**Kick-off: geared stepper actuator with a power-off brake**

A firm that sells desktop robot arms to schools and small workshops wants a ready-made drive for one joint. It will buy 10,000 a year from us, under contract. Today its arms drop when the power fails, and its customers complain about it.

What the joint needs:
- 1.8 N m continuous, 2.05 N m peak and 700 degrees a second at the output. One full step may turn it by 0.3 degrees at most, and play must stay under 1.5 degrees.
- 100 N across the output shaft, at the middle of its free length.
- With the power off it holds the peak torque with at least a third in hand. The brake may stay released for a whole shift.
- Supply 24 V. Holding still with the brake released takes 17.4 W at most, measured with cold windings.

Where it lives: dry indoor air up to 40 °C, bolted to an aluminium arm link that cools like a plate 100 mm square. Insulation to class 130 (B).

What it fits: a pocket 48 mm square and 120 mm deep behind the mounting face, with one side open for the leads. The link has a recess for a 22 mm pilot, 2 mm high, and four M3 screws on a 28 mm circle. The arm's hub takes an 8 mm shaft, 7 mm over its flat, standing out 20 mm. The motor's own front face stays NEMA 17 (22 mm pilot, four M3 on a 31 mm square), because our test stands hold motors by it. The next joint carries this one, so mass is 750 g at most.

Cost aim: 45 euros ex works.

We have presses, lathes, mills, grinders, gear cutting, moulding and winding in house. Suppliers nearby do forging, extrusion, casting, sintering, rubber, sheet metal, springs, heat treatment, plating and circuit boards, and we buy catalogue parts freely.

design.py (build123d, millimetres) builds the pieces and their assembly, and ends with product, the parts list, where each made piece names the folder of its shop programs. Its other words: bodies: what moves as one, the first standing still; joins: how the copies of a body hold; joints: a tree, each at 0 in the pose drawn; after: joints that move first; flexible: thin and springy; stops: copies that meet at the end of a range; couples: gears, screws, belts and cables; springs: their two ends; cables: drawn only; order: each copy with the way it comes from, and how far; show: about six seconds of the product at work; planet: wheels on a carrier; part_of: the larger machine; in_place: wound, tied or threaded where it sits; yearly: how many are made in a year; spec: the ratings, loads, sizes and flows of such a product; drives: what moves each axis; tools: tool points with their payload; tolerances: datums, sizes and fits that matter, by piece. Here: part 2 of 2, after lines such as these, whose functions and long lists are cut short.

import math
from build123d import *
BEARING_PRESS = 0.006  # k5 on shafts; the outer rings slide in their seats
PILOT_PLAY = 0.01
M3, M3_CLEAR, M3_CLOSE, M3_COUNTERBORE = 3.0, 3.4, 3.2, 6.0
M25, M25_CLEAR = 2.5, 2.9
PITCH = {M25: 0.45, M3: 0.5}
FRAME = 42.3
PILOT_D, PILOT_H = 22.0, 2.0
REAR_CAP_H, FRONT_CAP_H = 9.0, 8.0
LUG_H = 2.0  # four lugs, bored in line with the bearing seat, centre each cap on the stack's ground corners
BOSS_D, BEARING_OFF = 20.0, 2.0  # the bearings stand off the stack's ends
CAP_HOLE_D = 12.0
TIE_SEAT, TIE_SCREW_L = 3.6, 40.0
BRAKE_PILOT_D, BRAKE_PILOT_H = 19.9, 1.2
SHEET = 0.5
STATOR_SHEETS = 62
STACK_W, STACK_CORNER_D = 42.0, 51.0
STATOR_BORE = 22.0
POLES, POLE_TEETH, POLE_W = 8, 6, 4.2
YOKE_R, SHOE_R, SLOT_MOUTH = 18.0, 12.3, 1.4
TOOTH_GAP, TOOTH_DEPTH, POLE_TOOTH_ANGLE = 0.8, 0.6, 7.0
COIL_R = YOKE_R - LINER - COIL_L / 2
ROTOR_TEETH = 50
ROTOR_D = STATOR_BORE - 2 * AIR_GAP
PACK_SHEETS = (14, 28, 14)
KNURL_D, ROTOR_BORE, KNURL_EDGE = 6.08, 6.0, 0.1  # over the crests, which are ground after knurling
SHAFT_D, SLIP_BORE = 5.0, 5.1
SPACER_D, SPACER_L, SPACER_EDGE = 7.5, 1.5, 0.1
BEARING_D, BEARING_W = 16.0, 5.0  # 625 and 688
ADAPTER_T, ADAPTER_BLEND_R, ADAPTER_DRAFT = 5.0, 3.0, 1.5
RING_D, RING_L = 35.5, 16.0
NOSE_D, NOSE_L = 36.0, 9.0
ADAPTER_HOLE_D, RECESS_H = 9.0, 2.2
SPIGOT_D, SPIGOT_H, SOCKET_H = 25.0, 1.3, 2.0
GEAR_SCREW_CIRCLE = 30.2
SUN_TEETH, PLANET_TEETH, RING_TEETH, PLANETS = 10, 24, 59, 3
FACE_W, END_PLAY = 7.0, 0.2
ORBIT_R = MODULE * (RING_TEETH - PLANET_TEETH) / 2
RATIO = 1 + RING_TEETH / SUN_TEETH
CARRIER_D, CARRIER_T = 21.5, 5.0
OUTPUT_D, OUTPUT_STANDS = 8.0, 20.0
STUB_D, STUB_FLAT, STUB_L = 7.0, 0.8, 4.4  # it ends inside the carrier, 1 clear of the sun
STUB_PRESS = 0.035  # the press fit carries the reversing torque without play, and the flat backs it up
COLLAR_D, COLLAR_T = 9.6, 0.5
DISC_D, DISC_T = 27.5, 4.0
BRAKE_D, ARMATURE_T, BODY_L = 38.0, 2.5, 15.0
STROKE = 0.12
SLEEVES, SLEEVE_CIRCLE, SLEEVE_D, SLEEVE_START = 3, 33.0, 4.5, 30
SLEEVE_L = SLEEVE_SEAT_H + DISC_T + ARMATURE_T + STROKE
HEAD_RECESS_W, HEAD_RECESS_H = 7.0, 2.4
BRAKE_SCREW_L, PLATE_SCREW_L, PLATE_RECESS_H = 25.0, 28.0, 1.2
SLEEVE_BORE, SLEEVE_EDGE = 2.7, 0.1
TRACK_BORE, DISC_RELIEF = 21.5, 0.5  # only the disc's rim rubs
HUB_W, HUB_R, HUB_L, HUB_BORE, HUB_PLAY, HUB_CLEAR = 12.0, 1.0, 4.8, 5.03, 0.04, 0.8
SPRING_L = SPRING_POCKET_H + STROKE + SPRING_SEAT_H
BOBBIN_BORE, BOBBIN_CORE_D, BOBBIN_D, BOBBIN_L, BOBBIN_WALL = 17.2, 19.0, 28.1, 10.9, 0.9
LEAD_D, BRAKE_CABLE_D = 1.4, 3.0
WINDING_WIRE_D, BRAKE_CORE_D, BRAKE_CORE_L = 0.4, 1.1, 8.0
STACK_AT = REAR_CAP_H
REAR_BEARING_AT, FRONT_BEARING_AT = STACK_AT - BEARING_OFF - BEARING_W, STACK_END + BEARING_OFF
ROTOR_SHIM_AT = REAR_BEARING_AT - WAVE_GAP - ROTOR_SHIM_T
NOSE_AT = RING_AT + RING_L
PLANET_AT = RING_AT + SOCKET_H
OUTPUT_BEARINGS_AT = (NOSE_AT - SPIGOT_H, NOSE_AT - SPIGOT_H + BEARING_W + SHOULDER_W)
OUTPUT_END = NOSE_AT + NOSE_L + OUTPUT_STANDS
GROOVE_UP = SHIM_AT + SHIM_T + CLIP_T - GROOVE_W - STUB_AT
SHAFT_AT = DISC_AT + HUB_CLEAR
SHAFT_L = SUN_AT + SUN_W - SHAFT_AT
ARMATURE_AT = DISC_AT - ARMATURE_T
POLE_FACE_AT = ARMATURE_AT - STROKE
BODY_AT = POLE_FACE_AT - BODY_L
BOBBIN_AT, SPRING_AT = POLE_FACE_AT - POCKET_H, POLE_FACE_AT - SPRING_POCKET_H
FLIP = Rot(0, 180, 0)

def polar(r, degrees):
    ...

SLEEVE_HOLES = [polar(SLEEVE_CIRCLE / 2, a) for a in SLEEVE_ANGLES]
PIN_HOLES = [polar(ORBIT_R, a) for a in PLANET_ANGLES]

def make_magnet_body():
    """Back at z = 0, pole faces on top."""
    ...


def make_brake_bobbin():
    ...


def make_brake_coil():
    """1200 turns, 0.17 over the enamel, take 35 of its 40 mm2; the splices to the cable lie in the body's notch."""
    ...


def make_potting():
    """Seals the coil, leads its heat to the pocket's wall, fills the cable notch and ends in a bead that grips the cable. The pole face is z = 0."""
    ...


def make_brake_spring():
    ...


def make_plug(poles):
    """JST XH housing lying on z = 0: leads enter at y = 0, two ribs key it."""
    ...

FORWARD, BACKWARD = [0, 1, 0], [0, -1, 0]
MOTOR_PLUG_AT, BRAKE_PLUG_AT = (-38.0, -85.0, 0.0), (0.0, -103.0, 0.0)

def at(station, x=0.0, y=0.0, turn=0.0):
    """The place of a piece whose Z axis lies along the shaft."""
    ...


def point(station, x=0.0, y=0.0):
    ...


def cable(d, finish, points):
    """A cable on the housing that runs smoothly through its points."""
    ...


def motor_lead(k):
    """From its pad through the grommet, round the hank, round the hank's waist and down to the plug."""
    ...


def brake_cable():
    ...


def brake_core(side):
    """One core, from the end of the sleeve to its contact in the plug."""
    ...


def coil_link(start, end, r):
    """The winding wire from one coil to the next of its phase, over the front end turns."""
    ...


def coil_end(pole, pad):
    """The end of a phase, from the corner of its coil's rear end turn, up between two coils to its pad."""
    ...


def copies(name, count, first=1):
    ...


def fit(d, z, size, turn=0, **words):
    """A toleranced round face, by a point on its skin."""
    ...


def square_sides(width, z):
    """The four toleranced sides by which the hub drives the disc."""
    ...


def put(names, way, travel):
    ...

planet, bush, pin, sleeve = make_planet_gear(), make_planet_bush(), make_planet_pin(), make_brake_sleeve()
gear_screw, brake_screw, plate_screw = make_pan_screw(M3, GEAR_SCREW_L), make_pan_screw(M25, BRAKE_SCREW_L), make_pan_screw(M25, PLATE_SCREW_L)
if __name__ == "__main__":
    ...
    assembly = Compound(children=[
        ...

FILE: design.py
        *[at(POLE_FACE_AT, *p) * sleeve for p in SLEEVE_HOLES],  # Brake sleeve
        at(BODY_AT) * make_magnet_body(),  # Magnet body-1
        at(BOBBIN_AT) * make_brake_bobbin(),  # Brake bobbin-1
        at(BOBBIN_AT + BOBBIN_WALL) * make_brake_coil(),  # Brake coil-1
        at(POLE_FACE_AT) * make_potting(),  # Potting-1
        at(SPRING_AT) * make_brake_spring(),  # Brake spring-1
        *[at(BODY_AT + HEAD_RECESS_H, *p) * FLIP * brake_screw for p in SLEEVE_HOLES],  # Brake screw, thread lock
        Pos(*MOTOR_PLUG_AT) * make_plug(4),  # Motor plug-1
        Pos(*BRAKE_PLUG_AT) * make_plug(2),  # Brake plug-1
    ])

STATOR_STACK = copies("Stator lamination", STATOR_SHEETS)
ROTOR_SHEETS = copies("Rotor lamination", sum(PACK_SHEETS))
ROTOR_STACK = [*ROTOR_SHEETS[:PACK_SHEETS[0]], "Rotor magnet-1", *ROTOR_SHEETS[PACK_SHEETS[0]:-PACK_SHEETS[2]], "Rotor magnet-2", *ROTOR_SHEETS[-PACK_SHEETS[2]:]]
PLANET_NUMBERS = range(1, PLANETS + 1)

product = {
    "name": "NEMA 17 geared stepper actuator with brake",
    "yearly": 10000,
    "pieces": {
        "Rear cap": {"folder": "rear_cap", "material": "aluminium A380", "finish": "aluminium"},
        "Front cap": {"folder": "front_cap", "material": "aluminium A380", "finish": "aluminium"},
        "Stator lamination": {"folder": "stator_lamination", "material": "electrical steel M400-50A", "finish": "black paint"},
        "Rotor lamination": {"folder": "rotor_lamination", "material": "electrical steel M400-50A", "finish": "steel"},
        "Insulator": {"folder": "insulator", "material": "PA66", "finish": "white plastic"},  # heat-stabilised, listed for class 130
        "Connection board": {"folder": "connection_board", "material": "FR4", "finish": "green plastic"},
        "Lead grommet": {"folder": "lead_grommet", "material": "PBT-GF30", "finish": "#b4bfd0 plastic"},
        "Rotor shaft": {"folder": "rotor_shaft", "material": "case-hardening steel 16MnCr5", "finish": "steel"},
        "Rotor spacer": {"folder": "rotor_spacer", "material": "brass C360", "finish": "brass"},
        "Adapter plate": {"folder": "adapter_plate", "material": "aluminium A380", "finish": "aluminium"},
        # Ring gear, carrier and output shaft are cut from bar that is sold quenched and tempered, 30 HRC, yield 750 MPa or more.
        "Ring gear": {"folder": "ring_gear", "material": "alloy steel 42CrMo4", "finish": "blackened steel"},
        "Bearing housing": {"folder": "bearing_housing", "material": "aluminium 6061-T6", "finish": "aluminium"},
        "Planet gear": {"folder": "planet_gear", "material": "case-hardening steel 16MnCr5", "finish": "steel"},
        "Carrier": {"folder": "carrier", "material": "alloy steel 42CrMo4", "finish": "steel"},
        "Output shaft": {"folder": "output_shaft", "material": "alloy steel 42CrMo4", "finish": "steel"},
        "Thrust washer": {"folder": "thrust_washer", "material": "spring steel", "finish": "steel"},
        "Brake plate": {"folder": "brake_plate", "material": "mild steel S235", "finish": "zinc steel"},
        "Armature": {"folder": "armature", "material": "steel DC01", "finish": "zinc steel"},
        "Friction disc": {"folder": "friction_disc", "material": "bakelite", "finish": "#26242a plastic"},
        "Brake hub": {"folder": "brake_hub", "material": "sintered steel", "finish": "steel"},
        "Brake sleeve": {"folder": "brake_sleeve", "material": "brass C360", "finish": "brass"},
        "Magnet body": {"folder": "magnet_body", "material": "free-cutting steel 11SMnPb30", "finish": "zinc steel"},
        "Brake bobbin": {"folder": "brake_bobbin", "material": "PBT-GF30", "finish": "white plastic"},
        "Brake spring": {"folder": "brake_spring", "material": "spring steel", "finish": "steel"},
        "Stator coil": {"bought": "enamelled copper wire 0.40 mm, winding of 40 turns, 1.68 A", "material": "copper", "finish": "copper", "grams": 3.8},
        "Brake coil": {"bought": "enamelled copper wire 0.15 mm grade 1 class H, brake winding of 1200 turns, 24 V 6.7 W continuous, 0.45 N m", "material": "copper", "finish": "copper", "grams": 14},
        "Potting": {"bought": "black epoxy potting resin, class B", "material": "epoxy resin", "finish": "black plastic", "grams": 1.1},
        "Lead potting": {"bought": "black epoxy staking paste", "material": "epoxy resin", "finish": "black plastic", "grams": 0.04},
        "Dust ring": {"bought": "moulded EPDM dust ring 39 x 41.4 x 12.1 with a 38 lip", "material": "EPDM rubber", "finish": "black rubber", "grams": 2.2, "flexible": True},
        "Rotor magnet": {"bought": "NdFeB N45SH ring magnet 20 x 6.3 x 1.5, axial", "material": "NdFeB", "finish": "nickel", "grams": 3.2},
        "Rotor bearing inner": {"bought": "BEARING 625"},
        "Rotor bearing outer": {"bought": "BEARING 625"},
        "Output bearing inner": {"bought": "BEARING 688"},
        "Output bearing outer": {"bought": "BEARING 688"},
        "Wave washer": {"bought": "bearing preload wave washer 12.3 x 15.6 x 0.2, free height 1.2", "material": "spring steel", "finish": "blackened steel", "grams": 0.1, "flexible": True},
        "Rotor shim": {"bought": "bearing shim washer 12.3 x 15.7 x 0.5", "material": "spring steel", "finish": "steel", "grams": 0.3},
        "Planet bush": {"bought": "ISO3547 wrapped plain bush 3 x 4.5 x 6, bronze and PTFE on a steel back", "material": "steel", "finish": "bronze", "grams": 0.4},
        "Planet pin": {"bought": "DIN5402 hardened needle roller 3 x 11.8", "material": "bearing steel 100Cr6", "finish": "steel", "grams": 0.7},
        "Shim": {"bought": "shim washer 8 x 10 x 0.2", "material": "spring steel", "finish": "steel", "grams": 0.05},
        "Circlip": {"bought": "DIN471 circlip 8 x 0.8", "material": "spring steel", "finish": "blackened steel", "grams": 0.2, "flexible": True},
        "Tie screw, thread lock": {"bought": "GB818 pan head screw M3x40", "material": "steel", "finish": "zinc steel", "grams": 2.2,
                                   "threads": [{"male": True, "d": M3, "pitch": PITCH[M3], "from": [0, 0, 0], "to": [0, 0, -TIE_SCREW_L]}]},
        "Adapter screw, thread lock": {"bought": "ISO7045 M3x6"},
        "Gearhead screw, thread lock": {"bought": "ISO7045 M3x25"},
        "Brake screw, thread lock": {"bought": "ISO7045 M2.5x25"},
        "Plate screw, thread lock": {"bought": "GB818 pan head screw M2.5x28", "material": "steel", "finish": "zinc steel", "grams": 1.2,
                                     "threads": [{"male": True, "d": M25, "pitch": PITCH[M25], "from": [0, 0, 0], "to": [0, 0, -PLATE_SCREW_L]}]},
        "Set screw, thread lock": {"bought": "ISO4026 M2.5x3"},
        "Motor plug": {"bought": "JST XHP-4 plug with crimp contacts, 3 A", "material": "PA6", "finish": "white plastic", "grams": 0.5},
        "Brake plug": {"bought": "JST XHP-2 plug with crimp contacts, 3 A", "material": "PA6", "finish": "white plastic", "grams": 0.3},
    },
    "bodies": {
        "housing": ["Rear cap-1"],
        "output": ["Output shaft-1", "Carrier-1", *copies("Planet pin", PLANETS), *copies("Output bearing inner", 2), "Shim-1", "Circlip-1"],
        # The friction disc turns with the rotor, but also floats along its hub and so comes free of the plate
        "rotor": ["Rotor shaft-1", *ROTOR_STACK, "Rotor spacer-1", *copies("Rotor bearing inner", 2),
                  "Brake hub-1", "Set screw, thread lock-1", "Friction disc-1"],
        **{f"planet {k}": [f"Planet gear-{k}", f"Planet bush-{k}"] for k in PLANET_NUMBERS},
        "armature": ["Armature-1"],
    },
    "joins": [
        # Both cores are bonded stacks: each insulated lamination and each magnet gets a film of epoxy, and the stack cures clamped on a keyed mandrel.
        *[[a, b, "glue"] for stack in (STATOR_STACK, ROTOR_STACK) for a, b in zip(stack, stack[1:])],
        *[[coil, "Insulator-1", "tie"] for coil in copies("Stator coil", POLES)],
        ["Connection board-1", "Insulator-1", "glue"],
        ["Lead potting-1", "Lead grommet-1", "glue"],
        *[[sheet, "Rotor shaft-1", "press"] for sheet in ROTOR_SHEETS],
        *[[ring, "Rotor shaft-1", "press"] for ring in copies("Rotor bearing inner", 2)],
        *[[pin, "Carrier-1", "press"] for pin in copies("Planet pin", PLANETS)],
        *[[f"Planet bush-{k}", f"Planet gear-{k}", "press"] for k in PLANET_NUMBERS],
        ["Output shaft-1", "Carrier-1", "press"],
        *[[ring, "Output shaft-1", "press"] for ring in copies("Output bearing inner", 2)],
        ["Brake coil-1", "Brake bobbin-1", "linked"],
        ["Potting-1", "Magnet body-1", "glue"],
        ["Potting-1", "Brake bobbin-1", "glue"],
        ["Dust ring-1", "Brake plate-1", "glue"],
    ],
    "joints": [
        {"name": "output", "type": "hinge", "on": "housing", "moves": "output", "at": point(NOSE_AT), "axis": FORWARD, "after": {"brake": STROKE}},
        {"name": "rotor", "type": "hinge", "on": "housing", "moves": "rotor", "at": point(STACK_AT), "axis": FORWARD},
        *[{"name": f"planet {k}", "type": "hinge", "on": "output", "moves": f"planet {k}", "at": point(PLANET_AT + FACE_W / 2, *p), "axis": FORWARD}
          for k, p in zip(PLANET_NUMBERS, PIN_HOLES)],
        # The spring clamps the disc with 73 N at a mean radius of 12.3. At a friction of only 0.25 that holds 0.45 N m, or 3.1 N m at the output: 1.5 x the peak.
        # At 110 C and 21.6 V the coil pulls 120 N across the widest new gap, 0.14, and lifts the armature up to a worn gap of 0.19. Shorter sleeves then reset it.
        # Braked, the rotor rocks 1.6 degrees (hub 0.9, armature 0.7), well inside the 3.6 from which the motor pulls back into step.
        {"name": "brake", "type": "slide", "on": "housing", "moves": "armature", "at": point(ARMATURE_AT), "axis": BACKWARD, "range": [0, STROKE]},
    ],
    "stops": [
        {"joint": "brake", "at": 0, "between": ["Armature-1", "Friction disc-1"]},
        {"joint": "brake", "at": STROKE, "between": ["Armature-1", "Magnet body-1"]},
    ],
    "couples": [
        # The rotor drives and the output follows; the ratios are stated from the output, which is the controlled axis
        {"follows": "rotor", "drive": "output", "ratio": RATIO, "between": ["Rotor shaft-1", "Planet gear-1"], "planet": True},
        *[{"follows": f"planet {k}", "drive": "output", "ratio": -RING_TEETH / PLANET_TEETH, "between": [f"Planet gear-{k}", "Ring gear-1"], "planet": True}
          for k in PLANET_NUMBERS],
    ],
    "springs": [{"copy": "Brake spring-1", "from": ["housing", point(SPRING_AT)], "to": ["armature", point(SPRING_AT + SPRING_L)]}],
    "drives": [
        # With 67 ampere-turns a pole the motor holds 0.55 N m, and microsteps against 0.707 of that. Geared 6.9:1 at 90 %, it pulls out at 2.4 N m,
        # a third over rated and a sixth over peak. These torques are for low speed, and fall toward the top speed, where the back voltage is 20 V.
        {"joint": "output", "by": ["Stator coil-1", "Rotor magnet-1"], "rated": 1.8, "peak": 2.05, "speed": 700, "brake": True},
    ],
    "tools": [{"on": "Output shaft-1", "at": point(OUTPUT_END - OUTPUT_STANDS / 2), "payload_kg": 10}],  # 100 N across the shaft
    # Rails, both from the host machine, whose stop button cuts them so that the brake falls in:
    #   motor, 24 V microstepping chopper driver, 1.68 A rms a phase, through the motor plug (3 A) and four AWG 26 leads (125 C) to the connection board
    #     phase A, 1.9 ohm: pin 1, red lead, coils 5, 7, 3 and 1 in series, yellow lead, pin 2
    #     phase B, 1.9 ohm: pin 3, green lead, coils 4, 6, 8 and 2 in series, blue lead, pin 4
    #     within a phase, opposite poles have the same polarity, and poles at right angles the other
    #   brake, switched 24 V output with a freewheel diode, 0.28 A, through the brake plug and the black two-core cable to the brake coil
    #     the coil bears 24 V without a break, but the host must halve the voltage after 0.2 s, and hold the armature with 1.7 W
    # There is no encoder, sensor or fan.
    "cables": [
        *[cable(LEAD_D, f"{colour} plastic", motor_lead(k)) for k, colour in enumerate(("#d8305a", "#d8c838", "#12967e", "#1c5cd0"))],
        cable(BRAKE_CABLE_D, "black rubber", brake_cable()),
        *[cable(BRAKE_CORE_D, "black plastic", brake_core(side)) for side in (-1, 1)],
        *[cable(WINDING_WIRE_D, "copper", coil_link(start, end, COIL_R + lane))
          for start, end, lane in ((0, 90, -1), (90, 270, -0.3), (180, 270, -1), (135, 225, 1), (225, 315, 0.4), (315, 405, 1))],
        *[cable(WINDING_WIRE_D, "copper", coil_end(pole, pad)) for pad, pole in enumerate((0, 45, 135, 180))],
    ],
    "order": [
        {"group": "stator", "steps": [
            {"put": STATOR_STACK[:1]},
            *[put(sheet, FORWARD, 2) for sheet in STATOR_STACK[1:]],
            put("Insulator-1", BACKWARD, 20),
            put("Insulator-2", FORWARD, 20),
            {"put": copies("Stator coil", POLES), "in_place": "wound"},
            put("Connection board-1", BACKWARD, 5),  # coil ends and leads are soldered on here
        ]},
        {"group": "core", "steps": [{"put": ROTOR_STACK[:1]}, *[put(piece, FORWARD, 2) for piece in ROTOR_STACK[1:]]]},
        {"group": "rotor", "steps": [
            {"put": ["Rotor shaft-1"]},
            put("@core", BACKWARD, 50),
            put("Rotor spacer-1", BACKWARD, 20),
            put(["Rotor bearing inner-1", "Rotor bearing outer-1"], BACKWARD, 20),
            put(["Rotor bearing inner-2", "Rotor bearing outer-2"], FORWARD, 25),
        ]},
        {"group": "carrier", "steps": [
            {"put": ["Carrier-1"]},
            put("Output shaft-1", FORWARD, 10),
            put(copies("Planet pin", PLANETS), BACKWARD, 10),
            put(["Output bearing inner-1", "Output bearing outer-1"], FORWARD, 35),
        ]},
        *[{"group": f"planet{k}", "steps": [{"put": [f"Planet gear-{k}"]}, put(f"Planet bush-{k}", FORWARD, 10)]} for k in PLANET_NUMBERS],
        {"group": "gearhead", "steps": [
            {"put": ["Bearing housing-1"]},
            put("@carrier", BACKWARD, 35),
            put(["Output bearing inner-2", "Output bearing outer-2"], FORWARD, 30),
            put("Shim-1", FORWARD, 25),
            put("Circlip-1", FORWARD, 25),
            put("Ring gear-1", BACKWARD, 20),
            *[put(f"@planet{k}", BACKWARD, 15) for k in PLANET_NUMBERS],
            put("Thrust washer-1", BACKWARD, 5),  # the gears get 1 g of lithium grease first, which is no piece
            put("Adapter plate-1", BACKWARD, 5),
            put(copies("Gearhead screw, thread lock", 4), BACKWARD, 30),
        ]},
        {"group": "spool", "steps": [{"put": ["Brake bobbin-1"]}, {"put": ["Brake coil-1"], "in_place": "wound"}]},
        {"group": "magnet", "steps": [
            {"put": ["Magnet body-1"]},
            put("@spool", FORWARD, 15),
            {"put": ["Potting-1"], "in_place": "poured"},
        ]},
        # The brake is stacked on its plate, round a dummy hub. Its screws catch their threads 1 mm before the spring begins to press.
        {"group": "brake", "steps": [
            {"put": ["Brake plate-1"]},
            put("Dust ring-1", BACKWARD, 15),  # its glue cures before the friction disc goes in
            put(copies("Brake sleeve", SLEEVES), BACKWARD, 10),
            put("Friction disc-1", BACKWARD, 10),
            put("Armature-1", BACKWARD, 10),
            put("Brake spring-1", BACKWARD, 5),
            put("@magnet", BACKWARD, 20),
            put(copies("Brake screw, thread lock", SLEEVES), BACKWARD, 30),
        ]},
        {"put": ["Rear cap-1"]},
        put("Rotor shim-1", FORWARD, 15),
        put("Wave washer-1", FORWARD, 15),
        put("Lead grommet-1", FORWARD, 12),  # it hangs on the stator's leads, and goes in together with the stator
        put("@stator", FORWARD, 12),
        put("@rotor", FORWARD, 60),
        put("Front cap-1", FORWARD, 30),
        put(copies("Tie screw, thread lock", 4), BACKWARD, 55),
        {"put": ["Lead potting-1"], "in_place": "poured"},
        put("@gearhead", FORWARD, 20),
        put(copies("Adapter screw, thread lock", 4), FORWARD, 60),
        put("Brake hub-1", BACKWARD, 10),
        put("Set screw, thread lock-1", [0, 0, -1], 25),
        put("@brake", BACKWARD, 15),
        put(copies("Plate screw, thread lock", 2), BACKWARD, 35),  # through the magnet body and the spare notches, outside the friction track
        put(["Motor plug-1", "Brake plug-1"], BACKWARD, 10),  # their contacts are crimped on the leads and snapped in
    ],
    "show": [
        {"move": {"brake": STROKE}, "seconds": 0.4},
        {"move": {"output": 180}, "seconds": 1.5},
        {"move": {"output": 90}, "seconds": 1.0},
        {"move": {"output": 720}, "seconds": 2.8},
        {"move": {"brake": 0}, "seconds": 0.4},
    ],
    "part_of": "robot joint",
    "tolerances": {
        # At worst the rotor lies 0.053 off centre in its air gap of 0.07: lugs on the stack 0.018, seat 0.01, bearing in it 0.01, bore and core 0.0075 each.
        **{name: {"general": "ISO 2768-fH", "datums": [[FRAME / 2 - 1, 0, height], [*polar(STACK_CORNER_D / 2, 45), height + LUG_H / 2]],
                  "features": [fit(STACK_CORNER_D, height + LUG_H / 2, "H6", turn=45),
                               fit(BEARING_D, height - BEARING_OFF - BEARING_W / 2, "H6", position=0.02, ra=0.8),
                               {"at": [(BEARING_D + CAP_HOLE_D) / 4, 0, floor], "place": 0.05}, pilot]}
           for name, height, floor, pilot in (
               ("Rear cap", REAR_CAP_H, ROTOR_SHIM_AT, fit(BRAKE_PILOT_D, -BRAKE_PILOT_H / 2, "h9", position=0.05)),
               ("Front cap", FRONT_CAP_H, FRONT_CAP_H - BEARING_OFF - BEARING_W, fit(PILOT_D - PILOT_PLAY, -PILOT_H / 2, "js6", position=0.02)))},
        "Stator lamination": {"datums": [[YOKE_R + 1, 0, 0], [*polar((STACK_CORNER_D - PILOT_PLAY) / 2, 45), SHEET / 2]],
                              "features": [fit(STACK_CORNER_D - PILOT_PLAY, SHEET / 2, "js5", turn=45),
                                           fit(STATOR_BORE, SHEET / 2, "H6", turn=POLE_TOOTH_ANGLE / 2, position=0.015)]},
        "Rotor lamination": {"datums": [[ROTOR_BORE, 0, 0], [ROTOR_BORE / 2, 0, SHEET / 2]],
                             "features": [fit(ROTOR_D, SHEET / 2, "h6", turn=180 / ROTOR_TEETH, position=0.015)]},
        "Rotor shaft": {"general": "ISO 2768-fH",
                        "datums": [[(SHAFT_D + SPACER_D) / 4, 0, FRONT_BEARING_AT - SHAFT_AT], [(SHAFT_D + BEARING_PRESS) / 2, 0, FRONT_BEARING_AT - SHAFT_AT + BEARING_W / 2]],
                        "features": [*[fit(SHAFT_D + BEARING_PRESS, s - SHAFT_AT + BEARING_W / 2, "h5", ra=0.4) for s in (REAR_BEARING_AT, FRONT_BEARING_AT)],
                                     fit(KNURL_D, SHAFT_L / 2, "h7", position=0.015)]},
        # These pilots keep sun and carrier on the ring gear's axis; each has 0.004 to 0.038 of play.
        "Adapter plate": {"general": "ISO 2768-fH", "datums": [[*polar(RING_D / 2 - 1, 20), ADAPTER_T], [PILOT_D / 2, 0, RECESS_H / 2]],
                          "features": [fit(PILOT_D, RECESS_H / 2, "H7"), fit(SPIGOT_D - PILOT_PLAY, ADAPTER_T + SPIGOT_H / 2, "js6", position=0.02)]},
        "Ring gear": {"general": "ISO 2768-fH", "datums": [[*polar(GEAR_SCREW_CIRCLE / 2, 45), 0], [SPIGOT_D / 2, 0, SOCKET_H / 2]],
                      "features": [fit(SPIGOT_D, SOCKET_H / 2, "H7"), fit(SPIGOT_D, RING_L - SOCKET_H / 2, "H7", position=0.02),
                                   {"at": [*polar(GEAR_SCREW_CIRCLE / 2, 45), RING_L], "place": 0.05}]},
        "Bearing housing": {"general": "ISO 2768-fH", "datums": [[*polar(NOSE_D / 2 - 1, 45), 0], [(SPIGOT_D - PILOT_PLAY) / 2, 0, -SPIGOT_H / 2]],
                            "features": [fit(SPIGOT_D - PILOT_PLAY, -SPIGOT_H / 2, "js6"), fit(PILOT_D - PILOT_PLAY, NOSE_L + PILOT_H / 2, "h7", position=0.03),
                                         *[fit(BEARING_D, s - NOSE_AT + BEARING_W / 2, "H7", position=0.02, ra=0.8) for s in OUTPUT_BEARINGS_AT]]},
        # The pins are 0.007 to 0.015 tight, which leaves 600 MPa of hoop stress at most.
        "Carrier": {"general": "ISO 2768-fH", "datums": [[ORBIT_R, 0, CARRIER_T], [0, STUB_D / 2, CARRIER_T / 2]],
                    "features": [*[{"at": [*p, CARRIER_T / 2], "size": "JS6", "position": 0.04} for p in PIN_HOLES],
                                 fit(STUB_D, CARRIER_T / 2, "H7", turn=90), {"at": [0, STUB_FLAT - STUB_D / 2, CARRIER_T / 2], "place": 0.01}]},
        # The stub is 0.014 to 0.035 tight in the carrier.
        "Output shaft": {"datums": [[0, (OUTPUT_D + COLLAR_D) / 4, STUB_L + COLLAR_T], [0, (OUTPUT_D + BEARING_PRESS) / 2, (STUB_L + GROOVE_UP) / 2]],
                         "features": [fit(STUB_D + STUB_PRESS, STUB_L / 2, "h5", turn=90), {"at": [0, STUB_FLAT - STUB_D / 2, STUB_L / 2], "place": 0.02}]},
        # The sleeves come in sets graded by 0.02; the set that suits the gauged plate, disc and armature gives an air gap of 0.10 to 0.14.
        **{name: {"datums": [[r, 0, thickness]], "features": [{"at": [r, 0, 0], "place": band}, *sides]}
           for name, r, thickness, band, sides in (("Brake sleeve", (SLEEVE_D + SLEEVE_BORE) / 4, SLEEVE_L, 0.02, [fit(SLEEVE_D, SLEEVE_L / 2, "h8")]),
                                                   ("Friction disc", (TRACK_BORE + DISC_D) / 4, DISC_T, 0.02, square_sides(HUB_W + 2 * HUB_PLAY, DISC_T / 2)),
                                                   ("Armature", HUB_W, ARMATURE_T, 0.025, []),
                                                   ("Brake hub", HUB_W / 3, HUB_L, 0.1, square_sides(HUB_W, HUB_L / 8)))},
    },
    "spec": {
        "grams": 715,  # an estimate: motor 380, gearhead 165, brake 160, leads 10
        "volts": 24,
        "watts": 17.4,
        "rpm": 805,
        "mates": [["Front cap-1", "NEMA 17"], ["Bearing housing-1", "PCD 28"]],  # the first lies under the adapter plate
        "loads": [{"joint": "output", "newton_metres": 2}, {"on": "Output shaft-1", "newtons": 100, "way": [0, 0, -1], "at": point(OUTPUT_END - OUTPUT_STANDS / 2)}],
    },
}
